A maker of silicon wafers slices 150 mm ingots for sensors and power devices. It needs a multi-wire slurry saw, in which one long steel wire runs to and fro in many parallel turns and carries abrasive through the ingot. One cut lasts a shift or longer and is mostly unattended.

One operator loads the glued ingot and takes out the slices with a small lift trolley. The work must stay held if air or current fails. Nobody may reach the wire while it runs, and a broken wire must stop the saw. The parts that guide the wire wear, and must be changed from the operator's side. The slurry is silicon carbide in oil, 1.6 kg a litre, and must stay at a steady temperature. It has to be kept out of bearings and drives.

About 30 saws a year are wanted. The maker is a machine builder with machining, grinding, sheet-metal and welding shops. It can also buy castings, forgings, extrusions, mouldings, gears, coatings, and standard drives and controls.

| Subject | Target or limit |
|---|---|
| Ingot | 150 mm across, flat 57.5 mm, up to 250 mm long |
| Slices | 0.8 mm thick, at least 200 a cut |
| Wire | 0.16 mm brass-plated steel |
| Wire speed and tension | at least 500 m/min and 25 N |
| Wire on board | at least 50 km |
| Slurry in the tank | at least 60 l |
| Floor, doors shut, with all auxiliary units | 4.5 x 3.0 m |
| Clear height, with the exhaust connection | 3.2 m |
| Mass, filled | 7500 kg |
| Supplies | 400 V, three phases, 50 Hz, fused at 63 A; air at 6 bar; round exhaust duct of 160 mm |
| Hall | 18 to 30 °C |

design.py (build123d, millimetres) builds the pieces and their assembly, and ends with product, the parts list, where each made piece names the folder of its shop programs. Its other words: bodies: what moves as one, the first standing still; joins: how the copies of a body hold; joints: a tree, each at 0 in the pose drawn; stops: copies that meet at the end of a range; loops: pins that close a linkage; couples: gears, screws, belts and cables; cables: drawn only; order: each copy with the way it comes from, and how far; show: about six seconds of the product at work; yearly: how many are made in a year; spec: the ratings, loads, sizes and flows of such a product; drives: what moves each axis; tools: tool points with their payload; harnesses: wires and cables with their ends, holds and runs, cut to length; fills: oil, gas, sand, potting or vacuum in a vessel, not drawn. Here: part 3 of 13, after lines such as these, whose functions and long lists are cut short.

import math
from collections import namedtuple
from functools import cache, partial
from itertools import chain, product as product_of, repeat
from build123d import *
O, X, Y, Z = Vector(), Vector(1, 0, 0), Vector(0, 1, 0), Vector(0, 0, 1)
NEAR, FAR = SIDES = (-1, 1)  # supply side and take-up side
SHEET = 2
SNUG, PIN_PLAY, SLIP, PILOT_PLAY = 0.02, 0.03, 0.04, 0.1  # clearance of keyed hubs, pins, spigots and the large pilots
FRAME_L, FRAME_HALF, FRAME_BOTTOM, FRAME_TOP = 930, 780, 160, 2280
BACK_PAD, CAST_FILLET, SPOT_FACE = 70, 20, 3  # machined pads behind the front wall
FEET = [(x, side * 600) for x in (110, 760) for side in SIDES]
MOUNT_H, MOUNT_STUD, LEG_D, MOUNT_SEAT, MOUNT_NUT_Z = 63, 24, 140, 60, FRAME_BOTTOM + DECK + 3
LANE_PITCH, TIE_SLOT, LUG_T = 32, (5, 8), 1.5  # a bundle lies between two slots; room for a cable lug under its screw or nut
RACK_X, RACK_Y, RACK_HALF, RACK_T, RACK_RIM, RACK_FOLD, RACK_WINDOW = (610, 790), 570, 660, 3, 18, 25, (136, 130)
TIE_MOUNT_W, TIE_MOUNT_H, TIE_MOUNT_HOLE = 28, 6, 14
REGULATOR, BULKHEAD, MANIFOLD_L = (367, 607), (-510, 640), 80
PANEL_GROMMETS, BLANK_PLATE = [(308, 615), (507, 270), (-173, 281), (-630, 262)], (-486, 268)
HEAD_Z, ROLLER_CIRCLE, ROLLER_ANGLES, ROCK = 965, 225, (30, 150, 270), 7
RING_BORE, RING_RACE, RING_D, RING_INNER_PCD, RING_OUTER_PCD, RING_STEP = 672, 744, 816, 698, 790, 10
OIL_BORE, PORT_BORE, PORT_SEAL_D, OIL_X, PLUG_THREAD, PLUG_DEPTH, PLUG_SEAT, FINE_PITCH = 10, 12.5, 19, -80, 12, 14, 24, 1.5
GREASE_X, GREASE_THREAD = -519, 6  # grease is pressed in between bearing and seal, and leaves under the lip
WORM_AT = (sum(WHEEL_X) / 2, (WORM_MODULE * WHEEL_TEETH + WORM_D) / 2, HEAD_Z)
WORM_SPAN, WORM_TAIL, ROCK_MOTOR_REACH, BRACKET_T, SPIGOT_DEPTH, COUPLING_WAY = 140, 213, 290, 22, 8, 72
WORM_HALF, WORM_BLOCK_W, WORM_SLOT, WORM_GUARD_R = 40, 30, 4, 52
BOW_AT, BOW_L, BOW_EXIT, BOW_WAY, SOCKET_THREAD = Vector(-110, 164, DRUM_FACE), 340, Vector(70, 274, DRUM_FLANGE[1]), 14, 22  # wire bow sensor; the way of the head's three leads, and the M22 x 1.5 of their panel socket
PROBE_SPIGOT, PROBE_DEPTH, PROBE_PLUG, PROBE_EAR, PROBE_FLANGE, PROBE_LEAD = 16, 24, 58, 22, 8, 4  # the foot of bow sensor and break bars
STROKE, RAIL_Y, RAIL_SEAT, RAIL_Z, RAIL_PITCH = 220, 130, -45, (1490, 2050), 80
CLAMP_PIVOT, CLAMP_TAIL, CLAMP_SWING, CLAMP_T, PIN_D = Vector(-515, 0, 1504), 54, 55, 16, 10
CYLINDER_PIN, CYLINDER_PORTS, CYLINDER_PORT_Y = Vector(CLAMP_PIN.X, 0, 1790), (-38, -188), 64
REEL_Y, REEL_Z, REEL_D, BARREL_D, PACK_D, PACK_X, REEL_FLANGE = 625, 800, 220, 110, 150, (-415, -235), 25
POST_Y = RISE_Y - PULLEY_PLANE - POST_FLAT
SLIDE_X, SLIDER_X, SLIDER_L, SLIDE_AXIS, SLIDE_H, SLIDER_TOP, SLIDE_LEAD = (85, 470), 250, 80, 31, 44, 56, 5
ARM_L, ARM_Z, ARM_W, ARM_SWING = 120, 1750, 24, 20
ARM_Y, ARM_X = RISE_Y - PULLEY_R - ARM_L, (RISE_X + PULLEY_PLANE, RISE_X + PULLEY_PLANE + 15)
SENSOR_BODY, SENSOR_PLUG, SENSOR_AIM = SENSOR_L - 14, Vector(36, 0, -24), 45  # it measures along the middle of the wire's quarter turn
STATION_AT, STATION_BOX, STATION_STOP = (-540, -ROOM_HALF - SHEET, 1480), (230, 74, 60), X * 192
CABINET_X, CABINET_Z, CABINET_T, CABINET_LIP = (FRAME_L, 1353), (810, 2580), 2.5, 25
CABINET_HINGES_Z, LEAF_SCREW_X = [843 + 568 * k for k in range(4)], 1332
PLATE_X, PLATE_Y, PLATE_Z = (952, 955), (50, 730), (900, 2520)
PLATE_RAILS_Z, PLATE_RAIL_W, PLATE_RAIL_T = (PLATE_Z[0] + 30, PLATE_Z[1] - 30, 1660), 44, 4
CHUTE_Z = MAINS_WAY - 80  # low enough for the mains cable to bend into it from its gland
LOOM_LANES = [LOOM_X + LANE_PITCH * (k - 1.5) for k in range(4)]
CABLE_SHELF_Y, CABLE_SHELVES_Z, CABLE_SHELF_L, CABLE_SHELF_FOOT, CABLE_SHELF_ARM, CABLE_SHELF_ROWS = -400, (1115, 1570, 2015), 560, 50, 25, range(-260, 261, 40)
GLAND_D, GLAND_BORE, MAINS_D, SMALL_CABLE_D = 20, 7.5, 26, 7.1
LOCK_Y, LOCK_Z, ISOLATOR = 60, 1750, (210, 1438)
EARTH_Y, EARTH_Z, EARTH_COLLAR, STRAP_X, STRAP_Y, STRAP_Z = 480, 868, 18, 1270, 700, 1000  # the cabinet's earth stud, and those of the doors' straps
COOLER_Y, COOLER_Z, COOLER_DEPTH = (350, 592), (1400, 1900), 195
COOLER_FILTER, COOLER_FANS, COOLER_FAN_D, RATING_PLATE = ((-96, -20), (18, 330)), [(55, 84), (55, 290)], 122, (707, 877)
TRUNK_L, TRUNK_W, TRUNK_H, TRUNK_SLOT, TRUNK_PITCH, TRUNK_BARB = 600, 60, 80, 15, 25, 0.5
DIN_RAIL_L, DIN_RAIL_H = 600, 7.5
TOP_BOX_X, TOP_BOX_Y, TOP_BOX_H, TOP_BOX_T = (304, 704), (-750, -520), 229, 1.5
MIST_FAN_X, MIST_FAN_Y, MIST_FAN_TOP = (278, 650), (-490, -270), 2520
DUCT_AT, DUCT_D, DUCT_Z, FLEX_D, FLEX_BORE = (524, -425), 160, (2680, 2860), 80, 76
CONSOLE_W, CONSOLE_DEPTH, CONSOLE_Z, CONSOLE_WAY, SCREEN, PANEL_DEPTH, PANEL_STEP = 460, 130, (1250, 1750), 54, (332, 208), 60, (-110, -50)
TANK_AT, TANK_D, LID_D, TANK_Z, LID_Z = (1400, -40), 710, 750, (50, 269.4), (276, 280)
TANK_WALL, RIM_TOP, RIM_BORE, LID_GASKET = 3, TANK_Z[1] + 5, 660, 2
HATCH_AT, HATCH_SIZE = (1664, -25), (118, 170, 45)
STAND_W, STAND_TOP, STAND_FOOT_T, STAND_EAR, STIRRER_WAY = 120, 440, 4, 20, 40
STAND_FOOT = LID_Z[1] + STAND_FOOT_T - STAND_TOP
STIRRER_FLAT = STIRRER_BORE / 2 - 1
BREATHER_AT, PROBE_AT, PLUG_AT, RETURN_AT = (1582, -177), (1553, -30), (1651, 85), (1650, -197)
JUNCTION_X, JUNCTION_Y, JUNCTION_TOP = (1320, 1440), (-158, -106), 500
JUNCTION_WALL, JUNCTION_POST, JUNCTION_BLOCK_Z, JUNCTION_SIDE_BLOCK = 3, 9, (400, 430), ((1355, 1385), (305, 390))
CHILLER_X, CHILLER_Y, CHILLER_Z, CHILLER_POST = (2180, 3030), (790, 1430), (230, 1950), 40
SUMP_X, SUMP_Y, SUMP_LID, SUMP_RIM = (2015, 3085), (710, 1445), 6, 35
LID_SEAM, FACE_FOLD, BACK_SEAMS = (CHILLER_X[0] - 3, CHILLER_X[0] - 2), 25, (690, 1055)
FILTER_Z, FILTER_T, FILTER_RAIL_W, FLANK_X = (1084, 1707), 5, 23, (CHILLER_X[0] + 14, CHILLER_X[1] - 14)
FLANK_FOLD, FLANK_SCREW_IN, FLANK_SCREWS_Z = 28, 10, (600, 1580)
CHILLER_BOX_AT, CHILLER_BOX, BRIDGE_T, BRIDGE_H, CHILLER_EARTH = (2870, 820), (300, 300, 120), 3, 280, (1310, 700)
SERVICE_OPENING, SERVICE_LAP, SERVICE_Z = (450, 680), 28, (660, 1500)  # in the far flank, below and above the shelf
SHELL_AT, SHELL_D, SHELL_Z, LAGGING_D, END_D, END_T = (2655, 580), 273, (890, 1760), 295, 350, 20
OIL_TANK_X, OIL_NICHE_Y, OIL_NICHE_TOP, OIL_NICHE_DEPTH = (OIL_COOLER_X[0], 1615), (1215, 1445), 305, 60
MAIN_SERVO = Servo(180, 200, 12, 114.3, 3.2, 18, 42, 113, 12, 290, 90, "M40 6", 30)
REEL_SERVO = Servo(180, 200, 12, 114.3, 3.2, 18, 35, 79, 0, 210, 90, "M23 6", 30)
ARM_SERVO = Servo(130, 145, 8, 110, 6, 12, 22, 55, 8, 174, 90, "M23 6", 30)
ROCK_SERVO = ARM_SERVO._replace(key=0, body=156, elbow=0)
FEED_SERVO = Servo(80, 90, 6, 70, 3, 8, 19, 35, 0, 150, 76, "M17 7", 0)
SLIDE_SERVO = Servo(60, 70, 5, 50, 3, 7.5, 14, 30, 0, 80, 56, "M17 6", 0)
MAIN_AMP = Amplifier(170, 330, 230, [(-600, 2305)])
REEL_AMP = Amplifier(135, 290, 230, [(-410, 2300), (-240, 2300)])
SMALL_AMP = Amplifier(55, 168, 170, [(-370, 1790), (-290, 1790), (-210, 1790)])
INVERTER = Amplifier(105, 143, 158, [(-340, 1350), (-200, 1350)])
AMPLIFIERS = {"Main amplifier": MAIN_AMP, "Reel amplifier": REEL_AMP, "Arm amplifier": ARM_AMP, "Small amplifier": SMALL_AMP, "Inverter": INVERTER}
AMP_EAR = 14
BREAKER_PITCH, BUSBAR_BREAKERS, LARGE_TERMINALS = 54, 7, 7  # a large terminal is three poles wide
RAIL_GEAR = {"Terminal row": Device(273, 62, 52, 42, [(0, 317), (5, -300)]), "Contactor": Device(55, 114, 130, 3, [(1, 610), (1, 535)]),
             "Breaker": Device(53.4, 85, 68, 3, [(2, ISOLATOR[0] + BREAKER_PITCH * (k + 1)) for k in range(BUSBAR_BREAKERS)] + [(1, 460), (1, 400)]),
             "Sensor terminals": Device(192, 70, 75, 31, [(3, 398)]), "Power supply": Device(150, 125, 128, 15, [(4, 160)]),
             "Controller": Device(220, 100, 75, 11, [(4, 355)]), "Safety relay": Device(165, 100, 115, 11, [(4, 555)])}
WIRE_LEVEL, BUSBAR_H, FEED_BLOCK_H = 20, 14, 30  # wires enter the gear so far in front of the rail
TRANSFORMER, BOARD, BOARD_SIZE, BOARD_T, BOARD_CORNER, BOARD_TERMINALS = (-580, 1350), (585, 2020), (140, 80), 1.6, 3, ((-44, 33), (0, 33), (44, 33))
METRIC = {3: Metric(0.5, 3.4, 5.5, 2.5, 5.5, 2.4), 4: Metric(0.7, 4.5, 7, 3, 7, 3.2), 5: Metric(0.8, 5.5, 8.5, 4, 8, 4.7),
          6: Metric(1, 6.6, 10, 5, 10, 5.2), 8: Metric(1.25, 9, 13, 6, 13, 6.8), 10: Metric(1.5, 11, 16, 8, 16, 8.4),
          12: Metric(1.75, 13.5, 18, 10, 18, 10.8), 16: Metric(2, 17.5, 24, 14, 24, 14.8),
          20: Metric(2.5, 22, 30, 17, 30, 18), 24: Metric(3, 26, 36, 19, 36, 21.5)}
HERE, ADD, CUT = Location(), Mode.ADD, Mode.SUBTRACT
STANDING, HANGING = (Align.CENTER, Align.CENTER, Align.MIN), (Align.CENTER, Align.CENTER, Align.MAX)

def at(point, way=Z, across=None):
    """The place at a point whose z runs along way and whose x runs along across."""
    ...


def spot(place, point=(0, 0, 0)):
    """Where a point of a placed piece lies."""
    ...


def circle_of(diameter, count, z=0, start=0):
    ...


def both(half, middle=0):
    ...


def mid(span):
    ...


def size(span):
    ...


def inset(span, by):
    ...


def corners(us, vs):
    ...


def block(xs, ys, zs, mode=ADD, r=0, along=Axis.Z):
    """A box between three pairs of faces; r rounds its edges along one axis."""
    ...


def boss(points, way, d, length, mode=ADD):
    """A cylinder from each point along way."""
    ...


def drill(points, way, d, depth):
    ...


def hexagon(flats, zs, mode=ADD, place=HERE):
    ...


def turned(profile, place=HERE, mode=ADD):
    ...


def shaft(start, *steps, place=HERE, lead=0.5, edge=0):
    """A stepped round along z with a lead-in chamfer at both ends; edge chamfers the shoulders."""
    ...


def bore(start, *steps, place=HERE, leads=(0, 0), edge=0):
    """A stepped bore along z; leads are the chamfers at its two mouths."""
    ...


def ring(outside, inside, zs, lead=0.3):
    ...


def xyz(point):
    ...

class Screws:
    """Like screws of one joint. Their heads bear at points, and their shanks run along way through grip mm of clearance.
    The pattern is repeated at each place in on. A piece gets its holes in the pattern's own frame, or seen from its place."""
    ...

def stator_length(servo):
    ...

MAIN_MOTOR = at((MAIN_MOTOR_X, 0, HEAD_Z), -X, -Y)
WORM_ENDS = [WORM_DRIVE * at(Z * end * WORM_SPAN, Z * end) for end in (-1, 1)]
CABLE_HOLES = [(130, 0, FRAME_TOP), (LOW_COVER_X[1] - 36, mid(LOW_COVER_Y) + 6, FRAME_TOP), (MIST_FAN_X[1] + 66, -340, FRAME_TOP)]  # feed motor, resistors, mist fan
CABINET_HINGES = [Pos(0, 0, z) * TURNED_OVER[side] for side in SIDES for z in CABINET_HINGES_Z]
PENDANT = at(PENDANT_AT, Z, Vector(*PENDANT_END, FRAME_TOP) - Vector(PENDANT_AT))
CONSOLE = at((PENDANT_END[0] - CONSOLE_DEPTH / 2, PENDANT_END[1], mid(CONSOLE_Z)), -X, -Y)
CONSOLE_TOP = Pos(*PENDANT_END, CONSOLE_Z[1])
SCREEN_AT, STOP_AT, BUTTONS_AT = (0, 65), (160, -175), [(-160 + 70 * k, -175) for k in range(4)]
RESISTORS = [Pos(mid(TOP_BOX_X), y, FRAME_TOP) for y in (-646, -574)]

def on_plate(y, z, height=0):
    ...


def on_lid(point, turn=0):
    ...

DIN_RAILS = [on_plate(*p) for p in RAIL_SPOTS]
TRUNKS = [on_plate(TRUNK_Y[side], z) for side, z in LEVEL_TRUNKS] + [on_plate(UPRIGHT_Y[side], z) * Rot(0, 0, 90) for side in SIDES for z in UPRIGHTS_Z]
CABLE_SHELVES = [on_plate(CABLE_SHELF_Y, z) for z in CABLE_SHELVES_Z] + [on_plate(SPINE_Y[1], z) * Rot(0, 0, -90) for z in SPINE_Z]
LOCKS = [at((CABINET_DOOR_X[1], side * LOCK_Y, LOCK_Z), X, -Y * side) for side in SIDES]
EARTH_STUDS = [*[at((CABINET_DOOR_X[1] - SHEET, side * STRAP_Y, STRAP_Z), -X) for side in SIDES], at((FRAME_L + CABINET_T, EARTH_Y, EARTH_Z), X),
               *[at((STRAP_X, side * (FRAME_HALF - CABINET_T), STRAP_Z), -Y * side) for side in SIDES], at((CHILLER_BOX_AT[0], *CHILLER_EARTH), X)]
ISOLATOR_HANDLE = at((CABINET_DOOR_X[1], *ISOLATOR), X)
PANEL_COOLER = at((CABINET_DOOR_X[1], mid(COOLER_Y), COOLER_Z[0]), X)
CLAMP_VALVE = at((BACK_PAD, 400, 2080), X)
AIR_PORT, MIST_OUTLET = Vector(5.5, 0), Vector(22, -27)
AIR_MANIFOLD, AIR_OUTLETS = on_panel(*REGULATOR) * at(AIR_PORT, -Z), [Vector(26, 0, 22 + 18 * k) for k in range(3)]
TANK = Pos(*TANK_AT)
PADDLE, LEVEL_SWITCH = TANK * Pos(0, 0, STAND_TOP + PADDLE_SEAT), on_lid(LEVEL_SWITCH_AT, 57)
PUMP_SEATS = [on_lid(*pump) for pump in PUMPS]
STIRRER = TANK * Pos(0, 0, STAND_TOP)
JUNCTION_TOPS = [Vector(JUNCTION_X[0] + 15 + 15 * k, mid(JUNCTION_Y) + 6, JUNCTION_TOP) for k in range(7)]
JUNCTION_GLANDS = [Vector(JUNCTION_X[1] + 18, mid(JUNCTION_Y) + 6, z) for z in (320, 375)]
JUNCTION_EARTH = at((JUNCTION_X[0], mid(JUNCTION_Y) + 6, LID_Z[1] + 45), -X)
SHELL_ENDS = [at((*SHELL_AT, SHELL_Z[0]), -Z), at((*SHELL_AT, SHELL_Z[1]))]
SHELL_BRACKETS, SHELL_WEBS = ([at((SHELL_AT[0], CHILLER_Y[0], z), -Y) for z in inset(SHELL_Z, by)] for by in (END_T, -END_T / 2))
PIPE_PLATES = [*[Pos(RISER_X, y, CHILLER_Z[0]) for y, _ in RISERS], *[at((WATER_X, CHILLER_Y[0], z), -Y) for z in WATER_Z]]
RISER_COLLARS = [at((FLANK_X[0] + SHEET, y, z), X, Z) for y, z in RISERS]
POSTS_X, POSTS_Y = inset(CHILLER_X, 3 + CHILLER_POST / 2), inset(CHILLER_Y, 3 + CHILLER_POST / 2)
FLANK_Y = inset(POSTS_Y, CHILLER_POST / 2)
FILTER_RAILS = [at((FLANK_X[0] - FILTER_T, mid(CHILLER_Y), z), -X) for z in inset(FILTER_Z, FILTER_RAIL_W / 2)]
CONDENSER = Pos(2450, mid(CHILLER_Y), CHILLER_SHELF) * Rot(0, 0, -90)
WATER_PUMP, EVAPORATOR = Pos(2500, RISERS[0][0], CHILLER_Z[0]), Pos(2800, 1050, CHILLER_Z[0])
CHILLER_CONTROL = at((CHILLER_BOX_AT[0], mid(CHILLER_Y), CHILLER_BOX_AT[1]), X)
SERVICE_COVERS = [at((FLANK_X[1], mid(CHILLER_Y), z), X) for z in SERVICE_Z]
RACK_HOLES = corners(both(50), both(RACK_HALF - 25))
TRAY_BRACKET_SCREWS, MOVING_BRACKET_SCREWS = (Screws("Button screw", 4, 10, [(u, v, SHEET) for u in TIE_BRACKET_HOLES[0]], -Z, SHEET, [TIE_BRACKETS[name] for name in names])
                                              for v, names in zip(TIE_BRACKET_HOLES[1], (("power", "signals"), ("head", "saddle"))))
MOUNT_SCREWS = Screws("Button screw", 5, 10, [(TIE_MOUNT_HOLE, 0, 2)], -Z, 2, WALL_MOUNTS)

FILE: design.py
# Earth screws hold nothing but a cable lug, on a bright spot
FRAME_EARTH = Screws("Button screw", 8, 16, [(FRAME_L + LUG_T, FRAME_HALF - 38, EARTH_Z - 8)], -X, LUG_T)
PLATE_EARTHS = Screws("Screw", 6, 10, [(PLATE_X[1] + LUG_T, side * mid(PLATE_Y), PLATE_Z[0] + 65) for side in SIDES], -X, LUG_T)
EARTH_STUD_SCREWS = Screws("Button screw", 8, 16, [Z * (EARTH_COLLAR + LUG_T)], -Z, LUG_T, EARTH_STUDS)
TANK_EARTH = Screws("Screw", 6, 10, [(JUNCTION_X[0] - 15, mid(JUNCTION_Y), LID_Z[1] + LUG_T)], -Z, LUG_T)
CHUTE_FOOT_SCREWS, CHUTE_SCREWS = (Screws("Screw", 6, length, [(x, u, CHUTE_Z + RACK_Y - v) for u, v in RACK_HOLES if v > 0], -X, grip)
                                   for length, x, grip in ((16, BACK_PAD + RACK_T, RACK_T), (10, FRAME_L + CABINET_T, CABINET_T)))
PLATE_SCREWS = Screws("Button screw", 8, 16, [(PLATE_X[1], side * y, z) for side in SIDES for y in inset(PLATE_Y, 90) for z in PLATE_RAILS_Z], -X, size(PLATE_X))
CABINET_LEAF_SCREWS = Screws("Button screw", 5, 10, [(LEAF_SCREW_X, -FRAME_HALF - 2, z) for z in both(20)], Y, 2 + CABINET_T, CABINET_HINGES)
CABINET_FLAP_SCREWS = Screws("Button screw", 5, 10, [(1369, -FRAME_HALF - 2, z) for z in (-20, 0, 20)], Y, 2 + SHEET, CABINET_HINGES)
AMP_SCREWS = [Screws("Button screw", 5, 10, [(0, v, 4) for v in both(amp.h / 2 - 7)], -Z, 4, [on_plate(*p) for p in amp.spots]) for amp in AMPLIFIERS.values()]
TRANSFORMER_SCREWS = Screws("Screw", 6, 10, [(u, v, 4) for u, v in corners(both(70), both(85))], -Z, 4, [on_plate(*TRANSFORMER)])
MAIN_BREAKER_SCREWS = Screws("Button screw", 5, 10, [(0, v, 4) for v in both(72)], -Z, 4, [on_plate(*ISOLATOR)])
DIN_RAIL_SCREWS = Screws("Button screw", 5, 10, [(u, 0, 1) for u in both(DIN_RAIL_L / 2 - 10)], -Z, 1, DIN_RAILS)
TRUNK_SCREWS = Screws("Button screw", 5, 10, [(u, 0, 2) for u in both(250)], -Z, 2, TRUNKS)
CABLE_SHELF_SCREWS = Screws("Button screw", 5, 10, [(u, CABLE_SHELF_FOOT - 12, RACK_T) for u in both((CABLE_SHELF_L - CABLE_SHELF_ARM) / 2)], -Z, RACK_T, CABLE_SHELVES)
BOARD_HOLES, STANDOFF_H = corners(*[both(side / 2 - 5) for side in BOARD_SIZE]) + [(u, BOARD_SIZE[1] / 2 - 5) for u in both(24)], 20  # the board bridges a mounting rail
BOARD_SCREWS = Screws("Button screw", 3, 6, [(u, v, BOARD_T) for u, v in BOARD_HOLES], -Z, BOARD_T, [on_plate(*BOARD, STANDOFF_H)])
TONGUE_SCREWS = Screws("Button screw", 5, 10, [(0, 0, -37)], Z, 0.5, LOCKS)
ISOLATOR_SCREWS = Screws("Button screw", 5, 10, [(u, u, -SHEET) for u in both(26)], Z, SHEET, [ISOLATOR_HANDLE])
PANEL_COOLER_SCREWS = Screws("Screw", 6, 10, [(u, v, -SHEET) for u, v in corners(both(100), (25, 475))], Z, SHEET, [PANEL_COOLER])
COOLER_FAN_SCREWS = Screws("Button screw", 4, 10, circle_of(COOLER_FAN_D + 14, 2, 1.5, 90), -Z, 1.5, [PANEL_COOLER * Pos(*p, COOLER_DEPTH) for p in COOLER_FANS])

TOP_BOX_SCREWS = Screws("Button screw", 5, 10, [(x, y, FRAME_TOP + TOP_BOX_T) for x in inset(TOP_BOX_X, 40) for y in inset(TOP_BOX_Y, -12)], -Z, TOP_BOX_T)
RESISTOR_SCREWS = Screws("Button screw", 5, 10, [(u, 0, 3) for u in both(160)], -Z, 3, RESISTORS)
MIST_FAN_SCREWS = Screws("Button screw", 8, 16, [(x, y, FRAME_TOP + 4) for x in inset(MIST_FAN_X, -14) for y in inset(MIST_FAN_Y, 12)], -Z, 4)
DUCT_SCREWS = Screws("Button screw", 5, 10, circle_of(106, 3, MIST_FAN_TOP + 3, 60), -Z, 3, [Pos(*DUCT_AT)])
PIVOT_SCREWS = Screws("Screw", 10, 40, circle_of(125, 4, 15, 45), -Z, 15, [PENDANT])
CONSOLE_SCREWS = Screws("Screw", 6, 10, circle_of(88, 3, -SHEET, 90), Z, SHEET, [CONSOLE_TOP])
SCREEN_SCREWS = Screws("Button screw", 4, 6, [(u, v, -SHEET) for u, v in corners(both(202.5), both(120))], Z, SHEET, [CONSOLE * Pos(*SCREEN_AT)])
CONSOLE_BACK_SCREWS = {side: Screws("Button screw", 3, 6, [(side * CONSOLE_W / 2, v, 12 - CONSOLE_DEPTH) for v in both(190)], -X * side, SHEET, [CONSOLE]) for side in SIDES}

LID_SCREWS = Screws("Screw", 6, 16, circle_of(RIM_BORE + 20, 4, LID_Z[1], 65), -Z, LID_Z[1] - RIM_TOP, [TANK])
PUMP_SCREWS = Screws("Screw", 6, 16, circle_of(130, 4, 10, 45), -Z, 10, PUMP_SEATS)
STIRRER_SCREWS = Screws("Screw", 6, 60, circle_of(104, 4, 50, 45), -Z, 50, [STIRRER])
STAND_SCREWS = Screws("Screw", 6, 10, [(u, v, STAND_FOOT) for u, v in corners(both((STAND_W + STAND_EAR) / 2), both((STAND_W - STAND_EAR) / 2))], -Z, STAND_FOOT_T, [STIRRER])
STIRRER_SET_SCREW = Screws("Set screw", 8, 10, [(STIRRER_FLAT + 10, 0, -25)], -X, 0, [STIRRER])
BREATHER_SCREWS = Screws("Screw", 6, 10, circle_of(90, 2, 4, 90), -Z, 4, [on_lid(BREATHER_AT)])
HATCH_SCREW = Screws("Button screw", 4, 10, [(15 - HATCH_SIZE[0] / 2, 15 - HATCH_SIZE[1] / 2, HATCH_SIZE[2])], -Z, 0, [on_lid(HATCH_AT)])  # for its lanyard
JUNCTION_SCREWS = Screws("Button screw", 5, 10, [(x, mid(JUNCTION_Y), LID_Z[0]) for x in inset(JUNCTION_X, 20)], Z, size(LID_Z))
JUNCTION_LID_SCREWS = Screws("Button screw", 4, 10, [(x, JUNCTION_Y[0] - 1.5, z) for x, z in corners(inset(JUNCTION_X, 7), (LID_Z[1] + 14, JUNCTION_TOP - 7))], Y, 1.5)
LEVEL_SWITCH_SCREWS = Screws("Button screw", 5, 10, [(u, 0, -size(LID_Z)) for u in both(30)], Z, size(LID_Z), [LEVEL_SWITCH])

SUMP_BOLTS = Screws("Bolt", 10, 16, [(x, y, CHILLER_Z[0]) for x, y in [*[(x, SUMP_Y[0] + 17 + 175 * k) for x in inset(SUMP_X, 17) for k in range(5)], (LID_SEAM[0] - 14, SUMP_Y[0] + 17),
                                                                        *[(2203 + 174 * k, SUMP_Y[0] + 17) for k in range(5)]]], -Z, SUMP_LID)
FACE_SCREWS = {side: Screws("Button screw", 5, 10, [(x, y, z) for x in POSTS_X for z in (315, 937, 1880)], -Y * side, 3) for side, y in zip(SIDES, CHILLER_Y)}
FLANK_SCREWS = {(end, side): Screws("Button screw", 5, 10, [(x, y, z) for z in FLANK_SCREWS_Z], Y * side, SHEET)
                for end, x in zip(SIDES, inset(POSTS_X, FLANK_SCREW_IN)) for side, y in zip(SIDES, inset(FLANK_Y, SHEET))}
FILTER_SCREWS = Screws("Button screw", 4, 10, [(u, 0, SHEET) for u in both(size(FLANK_Y) / 2 - 20)], -Z, SHEET + FILTER_T, FILTER_RAILS)
CHILLER_TOP_SCREWS = {side: Screws("Button screw", 5, 10, [(x, y + side * SHEET, CHILLER_Z[1] - 20) for x in POSTS_X], -Y * side, 3 + SHEET) for side, y in zip(SIDES, CHILLER_Y)}
CONDENSER_SCREWS = Screws("Screw", 6, 10, [(u, v, 4) for u, v in corners(both(195), both(200))], -Z, 4, [CONDENSER])
WATER_UNIT_SCREWS = Screws("Screw", 6, 10, [(u, v, 4) for u, v in zip(both(50), both(75))], -Z, 4, [WATER_PUMP, EVAPORATOR])
PIPE_PLATE_SCREWS = Screws("Button screw", 5, 10, [(u, v, 3) for u, v in corners(both(32), both(32))], -Z, 3, PIPE_PLATES)
COLLAR_SCREWS = Screws("Button screw", 5, 10, [(u, v, -SHEET) for u, v in corners(both(36), both(14))], Z, SHEET, RISER_COLLARS)
INTAKE_SCREWS = Screws("Button screw", 4, 10, [(FLANK_X[0], FLANK_Y[0] + 40, z) for z in (300, 360)], X, 0)  # they shut two spare holes
CHILLER_BOX_SCREWS = Screws("Screw", 6, 10, [(0, v, -BRIDGE_T) for v in both(110)], Z, BRIDGE_T, [CHILLER_CONTROL])

SERVICE_SCREWS = Screws("Button screw", 4, 10, [(u, v, SHEET) for u, v in corners(both((SERVICE_OPENING[0] + SERVICE_LAP) / 2), both(260))], -Z, SHEET, SERVICE_COVERS)
BRACKET_BOLTS = Screws("Bolt", 12, 50, [(u, v, -3) for u, v in corners(both(120), both(48))], Z, 13, SHELL_BRACKETS, nuts=True)
END_BOLTS = Screws("Bolt", 12, 45, circle_of(320, 12, 2 * END_T, 15), -Z, END_T, SHELL_ENDS)


# ---------------------------------------------------------------- Kinds of cable, and the sockets of the bought units

# cores: what each carries, with its pin in a round plug and its colour
Cable = namedtuple("Cable", "kind d amps cores", defaults=(0, {}))
SCREENED, RAILS_OF_24V = {"screen": "shell bare"}, ("+24V", "0V", "screen")
MOTOR_CORES = {"U": "1 brown", "V": "2 black", "W": "6 grey", "PE": "3 green-yellow", **SCREENED}
THREE_PHASES, ONE_PHASE = {"L1": "1 brown", "L2": "2 black", "L3": "6 grey", "PE": "3 green-yellow"}, {"L": "1 brown", "N": "2 blue", "PE": "3 green-yellow"}
SENSOR_CORES = {"+24V": "1 brown", "0V": "3 blue", "signal": "4 black"}  # IEC 60947-5-2
MAINS_CABLE = Cable("4x25 rubber cable black", MAINS_D, 45, THREE_PHASES)
MAIN_POWER = Cable("4x6 screened robot cable orange", 13.9, 26, MOTOR_CORES)
REEL_POWER = Cable("4x4 screened cable orange", 11.9, 17, MOTOR_CORES)
ARM_POWER = Cable("4x1.5 screened cable orange", 8.5, 8.4, MOTOR_CORES)
SLIDE_POWER = Cable("4x0.75 screened cable orange", 6.9, 1.6, MOTOR_CORES)
FEED_POWER = Cable("6x0.75 screened cable orange", 8.1, 4.4, {**MOTOR_CORES, "brake +": "4 red", "brake -": "5 blue"})
ENCODER_CABLE = Cable("6x0.34 screened twisted-pair robot cable green", 6.8, 0.1, {"5V": "1 red", "0V": "2 black", "battery +": "3 orange", "battery -": "4 white",
                                                                                 "data +": "5 blue", "data -": "6 violet", **SCREENED})
RESISTOR_LEAD = Cable("5x1.5 silicone cable red", 8.7, 3.5, {"R+": "1 brown", "R-": "2 black", "PE": "3 green-yellow", "hot 1": "4 grey", "hot 2": "5 blue"})
PUMP_CABLE = Cable("4x0.75 screened cable grey", SMALL_CABLE_D, 2.3, MOTOR_CORES)
FLEX_230V, FLEX_400V = Cable("3x1.5 cable black", SMALL_CABLE_D, 1.2, ONE_PHASE), Cable("4x1 cable black", SMALL_CABLE_D, 2, THREE_PHASES)
CHILLER_CABLE, CONDENSER_LEAD = Cable("4x1.5 cable black", 8, 6, THREE_PHASES), Cable("4x1.5 cable black", 8, 5, THREE_PHASES)
SENSOR_CABLE = Cable("3x0.25 PUR cable black", 4.3, 0.1, SENSOR_CORES)
SLIDE_CABLE = Cable("4x0.25 PUR cable black", 4.8, 0.04, {"+24V": "1 brown", "0V": "3 blue", "front": "2 white", "rear": "4 black"})
LOAD_CABLE = Cable("2x0.34 PUR cable black", 4.3, 0.35, {"0V": "3 blue", "on": "4 black"})
LOCK_CABLE = Cable("8x0.25 PUR cable yellow", 6.3, 0.3, {"A1": "1 white", "X1": "2 brown", "A2": "3 green", "Y1": "4 yellow", "shut": "5 grey", "X2": "6 pink", "Y2": "7 blue", "unlock": "8 red"})
STOP_CABLE = Cable("4x0.25 robot cable yellow", 4.8, 0.02, {"11": "1 brown", "12": "2 white", "21": "3 blue", "22": "4 black"})
PANEL_CABLE = Cable("3x0.75 robot cable grey", 5.8, 1.3, {"24V": "1 brown", "0V": "2 blue", "PE": "3 green-yellow"})
PT100_LEAD = Cable("3x0.5 screened cable grey", SMALL_CABLE_D, 0.01, {"Pt100 a": "5 grey", "Pt100 b": "6 pink", "Pt100 c": "7 blue", **SCREENED})
LEVEL_LEAD = Cable("3x0.75 cable grey", SMALL_CABLE_D, 0.02, {"+24V": "1 white", "low": "2 brown", "high": "3 green"})
PATCH_CABLE, TORSION_PATCH_CABLE = Cable("Cat6 patch cable green", 5), Cable("Cat6 robot cable green", 6.5)
AIR_HOSE, BLACK_HOSE, CLAMP_TUBE, MIST_TUBE = Cable("blue PU hose 8x6", 8), Cable("black PU hose 8x6", 8), Cable("blue PU hose 6x4", 6), Cable("white PU hose 6x4", 6)
OIL_TUBE = Cable("yellow PU hose 4x2.5", 4)
# What ends on the sensor terminals, from left to right, by the controller's plug that it goes on to
FIELD_GROUPS = {
    "limits": {"head home": SENSOR_CABLE, "slide 1": SLIDE_CABLE, "feed low": SENSOR_CABLE, "feed high": SENSOR_CABLE, "slide 2": SLIDE_CABLE, "flow": SENSOR_CABLE},
    "inputs": {"air": SENSOR_CABLE, "oil cooler": Cable("2x0.75 screened cable grey", SMALL_CABLE_D, 0.02, {"+24V": "1 brown", "alarm": "4 black", **SCREENED}),
               "station": SENSOR_CABLE._replace(amps=0.02, cores={"+24V": "1 brown", "clamp": "4 black", "release": "3 blue"})},
    "process": {"head": Cable("5x0.25 screened robot cable black", 5.8, 0.1, {"+24V": "1 brown", "0V": "3 blue", "bow": "4 black", "break 1": "2 white", "break 2": "5 grey", **SCREENED}),
                "chiller": Cable("4x0.75 screened cable grey", SMALL_CABLE_D, 0.02, {"+24V": "1 brown", "0V": "3 blue", "set point": "2 white", "alarm": "4 black", **SCREENED}),
                "tank": Cable("6x0.34 screened cable grey", SMALL_CABLE_D, 0.02, {**LEVEL_LEAD.cores, **PT100_LEAD.cores})},
    "outputs": {"clamp": LOAD_CABLE, "release": LOAD_CABLE, "tower": Cable("4x0.25 PUR cable black", 4.8, 0.2, {"0V": "3 blue", "red": "1 brown", "amber": "2 white", "green": "4 black"}),
                "light": LOAD_CABLE._replace(cores={"0V": "3 blue", "on": "1 brown"})}}
FIELD = {name: cable for cables in FIELD_GROUPS.values() for name, cable in cables.items()}
FIELD_SIGNALS = [(name, signal) for name, cable in FIELD.items() for signal in cable.cores if signal not in RAILS_OF_24V]  # one to a terminal

# by: what goes into it; points: its mouth, or the mouth of each terminal
Socket = namedtuple("Socket", "by points out row d")
SOCKET_L, SOCKET_MOUTH, HOUSING_H, PLUG_PITCH = 12, 2.5, 6, 3.81
ROUND_SOCKETS = {"M8": 8, "M12": 12, "M17": 17, "M23": 23, "M40": 40, "fitting": 12, "lead": 14}  # M8 and M12 to IEC 61076-2
FLAT_SOCKETS = {"RJ45": (11.9, 8.3), "D-sub": (17, 8.4)}  # IEC 60603-7 and 60807-3


def socket(by, point, out, row=X):
    return Socket(by, [Vector(point)], out, Y if abs(out.dot(row)) > 0.9 else row, ROUND_SOCKETS.get(by.split()[0]))


def header(poles, point, out, row=X):
    return socket(f"pluggable {PLUG_PITCH} {poles}", point, out, row)


def clamps(poles, pitch, point, out, row=X):
    """A row of terminals, each for one ferrule."""
    return Socket("ferrule", [Vector(point) + row * pitch * (k - (poles - 1) / 2) for k in range(poles)], out, row, 0.6 * pitch)


def motor_sockets(servo):
    """Side by side on the stator: straight, or angled toward the encoder."""
    top, z = servo.square / 2, -0.4 * servo.body
    mouth, out = ((top + servo.elbow, z - 25), -Z) if servo.elbow else ((top + HOUSING_H + SOCKET_L, z), Y)
    return {name: socket(by, (u, *mouth), out) for name, by, u in zip(("encoder", "power"), ("M12 8", servo.socket), both(min(LANE_PITCH, servo.square / 4)))}


def amplifier_sockets(amp):
    """Motor and encoder underneath. Supply, 24 V with safe torque off, and bus pass from drive to drive on the end that faces a trunk."""
    large, half, u = amp in (MAIN_AMP, REEL_AMP), amp.h / 2 - AMP_EAR, 0.3 * amp.w
    out, pitch = (-Y, 10) if large else (Y, 6)
    v, phases = out.Y * half, 2 if amp is SMALL_AMP else 3
    found = {"PE": clamps(1, pitch, (0, v, 75), out), "power": clamps(7 if amp is SMALL_AMP else 5, pitch, (0, -half, min(LOOM_LANES[1 + large + (amp is MAIN_AMP)] - PLATE_X[1], amp.depth - 20)), -Y)}
    for name, side in (("in", 1), ("out", -1)):
        found |= {f"supply {name}": clamps(phases, pitch, (side * u, v, 75), out), f"control {name}": header(4, (side * u, v, 95), out), f"bus {name}": socket("RJ45", (side * 0.2 * amp.w, v, 115), out)}
    if amp is not INVERTER:
        found["encoder"] = socket("D-sub 9", (0, -half, LOOM_LANES[0] - PLATE_X[1]), -Y)
    if large:
        found |= {"link in": clamps(2, pitch, (u, half, 120), Y), "link out": clamps(2, pitch, (-u, half, 120), Y)}
    if amp is MAIN_AMP:
        found |= {f"resistor {k}": clamps(5, 6, (side * 22, -half, LOOM_LANES[1] - PLATE_X[1]), -Y) for k, side in enumerate(SIDES, 1)}
    return found


def pole(kind, k, end, level=WIRE_LEVEL):
    """Where a wire enters pole k of rail-mounted gear; end is -1 below and 1 above."""
    device = RAIL_GEAR[kind]
    return Vector(device.w * ((k + 0.5) / device.poles - 0.5), end * device.h / 2, level)


def poles(kind, end, groups, level=WIRE_LEVEL):
    """Groups of terminals, each by its first pole and their number."""
    d = min(0.6 * RAIL_GEAR[kind].w / RAIL_GEAR[kind].poles, 10)
    return {name: Socket("ferrule", [pole(kind, start + k, end, level) for k in range(count)], Y * end, X, d) for name, (start, count) in groups.items()}


def plug_row(kind, plugs):
    """Plugs side by side under rail-mounted gear, each by its number of poles, or 0 for RJ45."""
    mouths = [pole(kind, k, -1, 28) for k in range(len(plugs))]
    return {name: header(count, mouth, -Y, Z) if count else socket("RJ45", mouth, -Y, Z) for (name, count), mouth in zip(plugs.items(), mouths)}


def terminal_row():
    """On the control plate it takes the mains, the earth star and the outgoing cables; on the drive plate all of it is bridged as the drives' earth bar."""
    kind, small = "Terminal row", 3 * LARGE_TERMINALS
    large = {"mains": (-1, range(4)), "plate": (-1, [6]), "cabinet": (-1, [5]), "frame": (-1, [4]), **{f"large {k + 1}": (1, [k]) for k in range(LARGE_TERMINALS)}}
    found = {name: Socket("ferrule", [pole(kind, 3 * k + 1, end) for k in ks], Y * end, X, 10) for name, (end, ks) in large.items()}
    below = {"mist fan": (0, 4), "stirrer": (4, 3), "panel cooler": (7, 3), "oil pump 2": (10, 3), "oil cooler": (13, 4), "chiller": (17, 4)}
    above = {"Q6": (0, 3), "Q9": (4, 2), "drives": (7, 2), "oil pump 1": (10, 3), "Q4": (13, 3), "Q5": (17, 3), **{f"small {k + 1}": (2 * k, 1) for k in range(11)}}
    for end, groups in zip(SIDES, (below, above)):
        found |= poles(kind, end, {name: (small + start, count) for name, (start, count) in groups.items()})
    return found


def sensor_terminals():
    """Four levels: the signal goes through, and the levels for 24 V, 0 V and the screens are bridged."""
    kind, levels = "Sensor terminals", dict(zip(RAILS_OF_24V, (34, 22, 10)))
    found = {name: [pole(kind, len(FIELD_SIGNALS) + k, end, level) for level in levels.values()] for name, k, end in (("supply", 0, -1), ("panel supply", 1, -1), ("panel", 1, 1))}
    for plug, cables in FIELD_GROUPS.items():
        found[plug] = [pole(kind, k, -1, 46) for k, (name, _) in enumerate(FIELD_SIGNALS) if name in cables]
    for name, cable in FIELD.items():
        own = {signal: k for k, (owner, signal) in enumerate(FIELD_SIGNALS) if owner == name}
        found[name] = [pole(kind, own.get(signal, min(own.values())), 1, levels.get(signal, 46)) for signal in cable.cores]
    return {name: Socket("ferrule", points, Y * math.copysign(1, points[0].Y), X, 3.5) for name, points in found.items()}


def junction_terminals():
    """Spring terminals under the glands; each cable from the cabinet shares its block with the lead beside it."""
    names = {"pump 1 out": 5, "pump 1 in": 5, "pump 2 out": 5, "pump 2 in": 5, "stirrer out": 3, "stirrer in": 3, "sensors in": 7}
    found = {name: clamps(count, 4, (gland.X, gland.Y, JUNCTION_BLOCK_Z[1]), Z, Y) for (name, count), gland in zip(names.items(), JUNCTION_TOPS)}
    side = {name: clamps(count, 4, (JUNCTION_SIDE_BLOCK[0][1], gland.Y, gland.Z), X, Z) for name, count, gland in zip(("level", "probe"), (3, 4), JUNCTION_GLANDS)}
    return {**found, **side, "PE": clamps(1, 6, (JUNCTION_SIDE_BLOCK[0][0], *xyz(spot(JUNCTION_EARTH))[1:]), -X, Z)}


CHILLER_PLUGS = {"sensor": "M12 4", "condenser": "M17 6", "pump": "M17 6", "set point": "M12 5", "supply": "M23 6"}
SOCKETS = {
    **{f"{name} motor case": motor_sockets(servo) for name, servo in (("Main", MAIN_SERVO), ("Reel", REEL_SERVO), ("Arm", ARM_SERVO), ("Rock", ROCK_SERVO), ("Feed", FEED_SERVO), ("Slide", SLIDE_SERVO))},
    **{kind: amplifier_sockets(amp) for kind, amp in AMPLIFIERS.items()},
    # Cabinet
    "Main breaker": {f"{name}{k + 2}": clamps(1, 20, (TRUNK_PITCH * k, 65 * end, DIN_RAIL_H + WIRE_LEVEL), Y * end) for name, end in zip("LT", SIDES) for k in (-1, 0, 1)},
    "Busbar": {f"L{k + 2}": clamps(1, 18, (BREAKER_PITCH / 3 * k, -FEED_BLOCK_H, 0), -Y) for k in (-1, 0, 1)},
    "Breaker": {**poles("Breaker", 1, {"top": (0, 3)}), **poles("Breaker", -1, {"bottom": (0, 3)})},
    "Contactor": {**poles("Contactor", 1, {"top": (0, 3)}, 35), **poles("Contactor", 1, {"tap": (0, 3)}, 52), **poles("Contactor", -1, {"bottom": (0, 3)}, 35),
                  "coil": clamps(4, 6, pole("Contactor", 1, 1, 15), Y)},
    "Terminal row": terminal_row(),
    "Transformer": {name: clamps(count, 10, (u, 58, 20), Y) for name, count, u in (("PE", 1, -40), ("primary", 2, -15), ("secondary", 2, 15), ("N", 1, 40))},
    "Power supply": {**poles("Power supply", -1, {"mains": (0, 3), "PE": (3, 1), "0V": (6, 1), "panel": (12, 3)}),
                     **poles("Power supply", -1, {"sensors": (5, 2), "controller": (8, 2), "safety": (11, 4)}, 50)},
    "Controller": plug_row("Controller", {"supply": 2, **{plug: sum(name in cables for name, _ in FIELD_SIGNALS) for plug, cables in FIELD_GROUPS.items()},
                                          "tension": 6, "safety": 4, "bus": 0, "service": 0, "works": 0, "panel": 0}),
    "Safety relay": plug_row("Safety relay", {"supply": 4, "controller": 4, "K1": 4, "K2": 4, "drives": 4, "stop 1": 4, "stop 2": 4, **{f"lock {k}": 8 for k in range(1, 5)}}),
    "Sensor terminals": sensor_terminals(),
    "Side socket": {"back": socket("RJ45", -Z * 20, -Z, Y)},
    "Panel socket": {"front": socket("M17 7", Z * 16, Z), "back": socket("solder", -Z * 20, -Z)},
    "Panel cooler": {"lead": socket("lead", (40, 100, -SOCKET_L), -Z)},
    # Machine
    "Position sensor": {"plug": socket("M12 4", Z * 92, Z)},
    "Slide body": {"plug": socket("M12 4", (SLIDE_X[1] - 35, 0, 2 * SLIDE_AXIS + SOCKET_L), Z)},
    "Tension sensor": {"plug": socket("M12 5", SENSOR_PLUG, X)},
    "Flow sensor": {"plug": socket("M12 4", (0, 68, 45), Y)},
    **{kind: {"plug": socket("M8 3", -Z * PROBE_PLUG, -Z)} for kind in ("Bow sensor", "Break bar")},
    "Interlock": {"plug": socket("M12 8", (30 + SOCKET_L, 0, 24), X)},
    "Work light": {"plug": socket("M12 4", (-130, 20 + SOCKET_L, 10), Y)},
    "Tower pole": {"plug": socket("M12 4", -Z * SOCKET_L, -Z)},
    "Work station": {"plug": socket("M12 4", (150, 0, -STATION_BOX[2] - SOCKET_L), -Z)},
    "Stop button": {"plug": socket("M12 4", -Z * (STATION_BOX[2] + SOCKET_L), -Z)},
    "Push button": {"terminals": clamps(4, 4.5, -Z * 45, -Z)},
    "Touch panel": {"supply": header(3, (-25, PANEL_STEP[1], -PANEL_DEPTH - 12), Y), "network": socket("RJ45", (5, PANEL_STEP[1], -PANEL_DEPTH - 12), Y),
                    **{f"button {k}": header(4, (u, PANEL_STEP[0], -PANEL_DEPTH - 12), -Y) for k, (u, _) in enumerate(BUTTONS_AT, 1)}},
    "Braking resistor": {"lead": socket("lead", (148 + SOCKET_L, -14, 36), X)},
    "Mist fan": {"lead": socket("lead", (MIST_FAN_X[1] + SOCKET_L, CABLE_HOLES[2][1], FRAME_TOP + 60), X)},
    "Lube pump": {"lead": socket("lead", (42, 88 + SOCKET_L, 50), Y), "below": socket("fitting", (-74, -38 - SOCKET_L, 8), -Y)._replace(d=8), "beside": socket("fitting", (80 + SOCKET_L, -20, 28), X)._replace(d=8)},
    "Oil distributor": {"in": socket("fitting", (54, 0, 8), X)},
    "Slewing outer ring": {"oil": socket("fitting", (0, -RING_D / 2 - SOCKET_L + 1, 100), -Y)._replace(d=8)},
    # Compressed air
    "Regulator": {"in": socket("fitting", (PANEL_GROMMETS[0][0] - REGULATOR[0], PANEL_GROMMETS[0][1] - REGULATOR[1], 12), -Z)},
    "Air manifold": {"plug": socket("M12 4", Z * (MANIFOLD_L + 50), Z), **{name: socket("fitting", outlet, X) for name, outlet in zip(("lubricator 2", "lubricator 1", "valve"), AIR_OUTLETS)}},
    "Lubricator body": {"air": socket("fitting", (-54, -25, 48), -X), "mist": socket("fitting", MIST_OUTLET - Z * SOCKET_L, -Z)},
    "Clamp valve": {"air": socket("fitting", Z * (30 + SOCKET_L), Z), **{f"port {k}": socket("fitting", (u, 22, 20 + SOCKET_L), Z) for k, u in enumerate(both(10), 1)},
                    **{name: socket("M8 3", (u, 0, 34 + SOCKET_L), Z) for name, u in zip(("clamp", "release"), both(70))}},
    "Clamp cylinder": {f"port {k}": socket("fitting", (0, CYLINDER_PORT_Y, z), Y) for k, z in enumerate(CYLINDER_PORTS, 1)},
    "Mist lance": {"mist": socket("fitting", Z * 22, Z)},
    "Mist nozzle": {"mist": socket("fitting", Z * 18, Z)},
    # Tank, chiller and oil cooler
    "Junction box": junction_terminals(),
    "Slurry pump": {"lead": socket("lead", (0, 59, 240 + SOCKET_L), Z)},
    "Stirrer motor": {"lead": socket("lead", (0, -48, 110), -Y)},
    "Slurry probe": {"lead": socket("lead", (40, 0, 52), X)},
    "Level switch": {name: socket("lead", (62 * side, 0, 14), X * side) for name, side in zip(("gauge", "lead"), SIDES)},
    "Level gauge": {"lead": socket("lead", (0, -21, 36), -Y)},
    "Chiller control": {**{name: socket(by, (-120 + 55 * k, -CHILLER_BOX[1] / 2 - SOCKET_L, CHILLER_BOX[2] / 2), -Y) for k, (name, by) in enumerate(CHILLER_PLUGS.items())},
                        "PE": clamps(1, 10, (135, -CHILLER_BOX[1] / 2, 95), -Y)},
    "Water pump": {"lead": socket("lead", (60, 0, 160), Z)},
    "Evaporator": {"lead": socket("lead", (0, 25, 339), Z)},
    "Condensing unit": {"lead": socket("lead", (-50, 215, 120), Y)},
    "Oil cooler": {name: socket(by, (OIL_TANK_X[0] - 15 - SOCKET_L, y, 60), -X) for name, by, y in (("supply", "M17 6", 1300), ("alarm", "M12 4", 1360))}}


def sockets(found):
    """Round sockets, glands and push-in fittings stand out from their unit; flat sockets and terminals are sunk into it."""
    for by, points, out, row, d in found.values():
        family, count = by.split()[0], by.split()[-1]
        if by == "ferrule":
            drill(points, -out, d, SOCKET_MOUTH)
        elif d:
            boss(points, -out, d, SOCKET_L)
            drill(points, -out, d / 2 if by == "lead" else d - 3, SOCKET_MOUTH)
        else:
            with Locations(at(points[0], out, row)):
                Box(*FLAT_SOCKETS.get(family) or (PLUG_PITCH * int(count) + 1, 7), SOCKET_MOUTH, align=HANGING, mode=CUT)


# ---------------------------------------------------------------- Standard parts

def make_fastener(name):
    """A screw with the face that bears on z = 0 and its shank toward -z, or a nut standing on z = 0."""
    kind, sizes = name.split(" M")
    d, length = (*map(int, sizes.split("x")), 0)[:2]
    metric = METRIC[d]
    with BuildPart() as fastener:
        if kind == "Nut":
            hexagon(metric.flats, (0, metric.nut))
            Hole(d / 2)
        elif kind == "Bolt":
            shaft(-length, (d, 1))
            hexagon(metric.flats, (0, 0.63 * d))
        elif kind == "Set screw":
            shaft(-length, (d, 0))
            hexagon(d / 2, (-0.4 * d, 0), CUT)
        elif kind == "Button screw":
            with BuildSketch(Plane.XZ):
                with BuildLine():
                    side = Polyline((0.42 * d, 0.55 * d), (0, 0.55 * d), (0, -length), (d / 2, -length), (d / 2, 0), (0.9 * d, 0), (0.9 * d, 0.08 * d))
                    RadiusArc(side @ 1, side @ 0, -d)
                make_face()
            revolve(axis=Axis.Z)
            hexagon(0.62 * d, (0.2 * d, d), CUT)
        else:
            shaft(-length, (d, 0), (metric.head, d), lead=0.4)
            hexagon(metric.key, (0.45 * d, d), CUT)
    return fastener.part


def fasteners(name):
    piece = make_fastener(name)
    return [place * piece for place in Screws.stock[name]]


def make_inner_ring(d, outside, zs):
    race, (start, end) = d + 0.32 * (outside - d), inset(zs, size(zs) / 4)
    with BuildPart() as inner:
        shaft(zs[0], (race, start), (mid((race, outside)), end), (race, zs[1]), lead=0)  # the ridge is the row of balls
        bore(zs[0], (d, zs[1]), leads=(0.6, 0.6))
    return inner.part


def make_outer_ring(d, outside, zs):
    race, (start, end) = d + 0.32 * (outside - d) + 0.2, inset(zs, size(zs) / 4 - 0.05)
    with BuildPart() as outer:
        shaft(zs[0], (outside, zs[1]), lead=0.6)
        bore(zs[0], (race, start), (mid((race, outside)), end), (race, zs[1]))
    return outer.part


def make_lock_nut(d, outside, width):
    with BuildPart() as nut:
        add(ring(outside, d, (0, width)))
        with Locations((0, 0, width / 2)), PolarLocations(outside / 2, 4):
            Box(5, 6, width, mode=CUT)  # spanner slots
    return nut.part


def make_locking_nut():  # DIN 6926 M10
    with BuildPart() as nut:
        shaft(0, (21.8, 21.8, 1.5), (21.8, 14, 3), (14, 12), lead=1)
        hexagon(15, (1, 9))
        Hole(5)
    return nut.part


def make_dowel(length, d=PIN_D):
    with BuildPart() as pin:
        shaft(0, (d, length))
    return pin.part


def make_motor_case(servo):
    """Flange face on z = 0, shaft toward +z, sockets toward +y."""
    stator, top = stator_length(servo), servo.square / 2
    hole = METRIC[servo.screw].hole
    with BuildPart() as case:
        Box(servo.square, servo.square, stator, align=HANGING)
        chamfer(case.edges().filter_by(Axis.Z), 0.06 * servo.square)
        with Locations((0, 0, -servo.flange)), PolarLocations(servo.bolts / 2 + hole, 4, 45):
            Box(4 * hole, 8 * hole, servo.body, align=HANGING, mode=CUT)  # room for the screws
        boss([(0, 0, -stator)], -Z, servo.encoder, servo.body - stator)
        Cylinder(servo.spigot / 2, servo.spigot_h, align=STANDING)
        drill(circle_of(servo.bolts, 4, 0, 45), -Z, hole, servo.flange)
        block(both(0.4 * servo.square), (top, top + HOUSING_H), both(0.16 * servo.square, -0.4 * servo.body), r=3, along=Axis.Y)
        if servo.elbow:
            for _, (mouth,), _, _, d in motor_sockets(servo).values():
                block(both(d / 2 + 1, mouth.X), (top, mouth.Y + d / 2 + 1), (mouth.Z + SOCKET_L, mouth.Z + SOCKET_L + d), r=4)
        sockets(motor_sockets(servo))
        if servo is MAIN_SERVO:
            MOVING_BRACKET_SCREWS.tap(MAIN_MOTOR)
        bore(-0.8 * servo.body, (servo.shaft + 0.2, servo.spigot_h))
    return case.part


def make_motor_shaft(servo):
    with BuildPart() as rotor:
        shaft(-0.75 * servo.body, (servo.shaft, servo.reach))
        if servo.key:
            block(both(servo.key / 2), (0, servo.shaft / 2 + 3), (0.3 * servo.reach, 0.88 * servo.reach))
    return rotor.part


def make_coupling(d, length, bores):
    """Bellows coupling with a clamp hub at each end."""
    hub = 0.37 * length
    waves = [(d - 4 - 8 * (k % 2), hub + (length - 2 * hub) * (k + 1) / 7) for k in range(7)]
    with BuildPart() as coupling:
        shaft(0, (d, hub), *waves, (d, length))
        bore(0, (bores[0], hub), (d - 16, length - hub), (bores[1], length))
        for zs in ((0, 0.7 * hub), (length - 0.7 * hub, length)):
            block(both(0.5), (0, d / 2), zs, CUT)
            seat = (0.12 * d, 0.35 * d, mid(zs))
            drill([seat], X, 14, d)
            boss([seat], X, 13, 8)  # head of the clamp screw
    return coupling.part


def make_grommet(d, t):
    """For a hole d in a sheet from z = -t to 0."""
    with BuildPart() as grommet:
        shaft(-t - 2, (d + 3, -t), (d, 0), (d + 8, 3))
        bore(-t - 2, (d - 8, 3))
    return grommet.part


def make_gland(d, cable, sheet=0):
    """With a thread, or with barbs that snap behind a sheet."""
    foot = -sheet - 5 if sheet else -12
    with BuildPart() as gland:
        shaft(foot, *[(d - 1, d + 2, -sheet)] * bool(sheet), (d, 0), (d + 2, 0.7 * d), (d + 2, d - 4, d))
        hexagon(d + 4, (0, 0.2 * d))
        hexagon(d + 4, (0.35 * d, 0.7 * d))
        drill([Z * foot], Z, cable, d - foot)
    return gland.part


def make_panel_socket():
    front, back = SOCKETS["Panel socket"].values()
    with BuildPart() as body:
        shaft(back.points[0].Z, (SOCKET_THREAD, 1))
        hexagon(SOCKET_THREAD + 4, (0, front.points[0].Z - SOCKET_L))
        sockets({"front": front})
    return body.part


def make_tie_mount():
    with BuildPart() as mount:
        block((-TIE_MOUNT_W / 2, TIE_MOUNT_HOLE + 8), both(TIE_MOUNT_W / 2), (0, 2), r=3)
        block(both(7), both(7), (2, TIE_MOUNT_H))
        block(both(3), both(7), (2, TIE_MOUNT_H - 1.5), CUT)
        MOUNT_SCREWS.clear()
    return mount.part

def make_cable_bush(d, sheet=0):
    """Pushed into a bore; with a barb it also snaps into a sheet."""
    with BuildPart() as bush:
        shaft(-20, *[(d, -sheet - 3), (d, d + 1.5, -sheet)] * bool(sheet), (d, 0), (d + 8, 3))
        bore(-20, (d - 8, 3), leads=(1, 2))
    return bush.part


def make_o_ring(inside, cord):
    with BuildPart() as seal:
        Torus((inside + cord) / 2, cord / 2)
    return seal.part


def make_shaft_seal(inside, outside, width):
    """Its back lies on z = 0, and its lip leans toward +z."""
    with BuildPart() as seal:
        turned([(inside + 2, 0), (outside - 1, 0), (outside, 0.5), (outside, width - 0.5), (outside - 1, width), (outside - 4, width), (outside - 4, 0.3 * width),
                (inside + 5, 0.3 * width), (inside + 4, 0.9 * width), (inside, 0.9 * width), (inside, 0.7 * width)])
    return seal.part


def make_grease_nipple():  # DIN 71412 A
    with BuildPart() as nipple:
        shaft(-5.5, (GREASE_THREAD, 3), (4.5, 6), (4.5, 6.5, 7.5), (6.5, 4, 10))
        hexagon(7, (0, 3))
    return nipple.part


def make_oil_plug():  # DIN 906
    with BuildPart() as plug:
        shaft(-10, (PLUG_THREAD, 0))
        hexagon(6, (-5, 0), CUT)
    return plug.part


# ---------------------------------------------------------------- Frame

# Pads behind the front wall (y, z) for worm, clamp valve, cable chute and motors, and on the shelves (x, y) for slides and cable rack
WALL_PADS = [(both(76, WORM_AT[1]), (HEAD_Z - WORM_SPAN - 50, HEAD_Z + ROCK_MOTOR_REACH)), (both(45, spot(CLAMP_VALVE).Y), both(20, spot(CLAMP_VALVE).Z)),
             (both(size(RACK_X) / 2), (CHUTE_Z + RACK_Y - RACK_HALF, CHUTE_Z)), *[(both(half, side * y), both(half, z)) for side in SIDES for half, y, z in ((92, REEL_Y, REEL_Z), (70, ARM_Y, ARM_Z))]]
SHELF_PADS = [pad for side in SIDES for pad in ((SLIDE_X, both(40, side * POST_Y)), (RACK_X, both(30, side * (RACK_HALF - 30))))]
RAIL_PADS = [both(22, side * RAIL_Y) for side in SIDES]
MOUNT_PADS = [(both(MOUNT_SEAT / 2, x), both(MOUNT_SEAT / 2, y)) for x, y in FEET]
WORM_SLOT_Y = inset(WALL_PADS[0][0], -12)
WORM_SLOTS = [both(WORM_BLOCK_W / 2 + SNUG, spot(end, Z * WORM_BLOCK_W / 2).Z) for end in WORM_ENDS]  # the worm's blocks slide in these to set the backlash
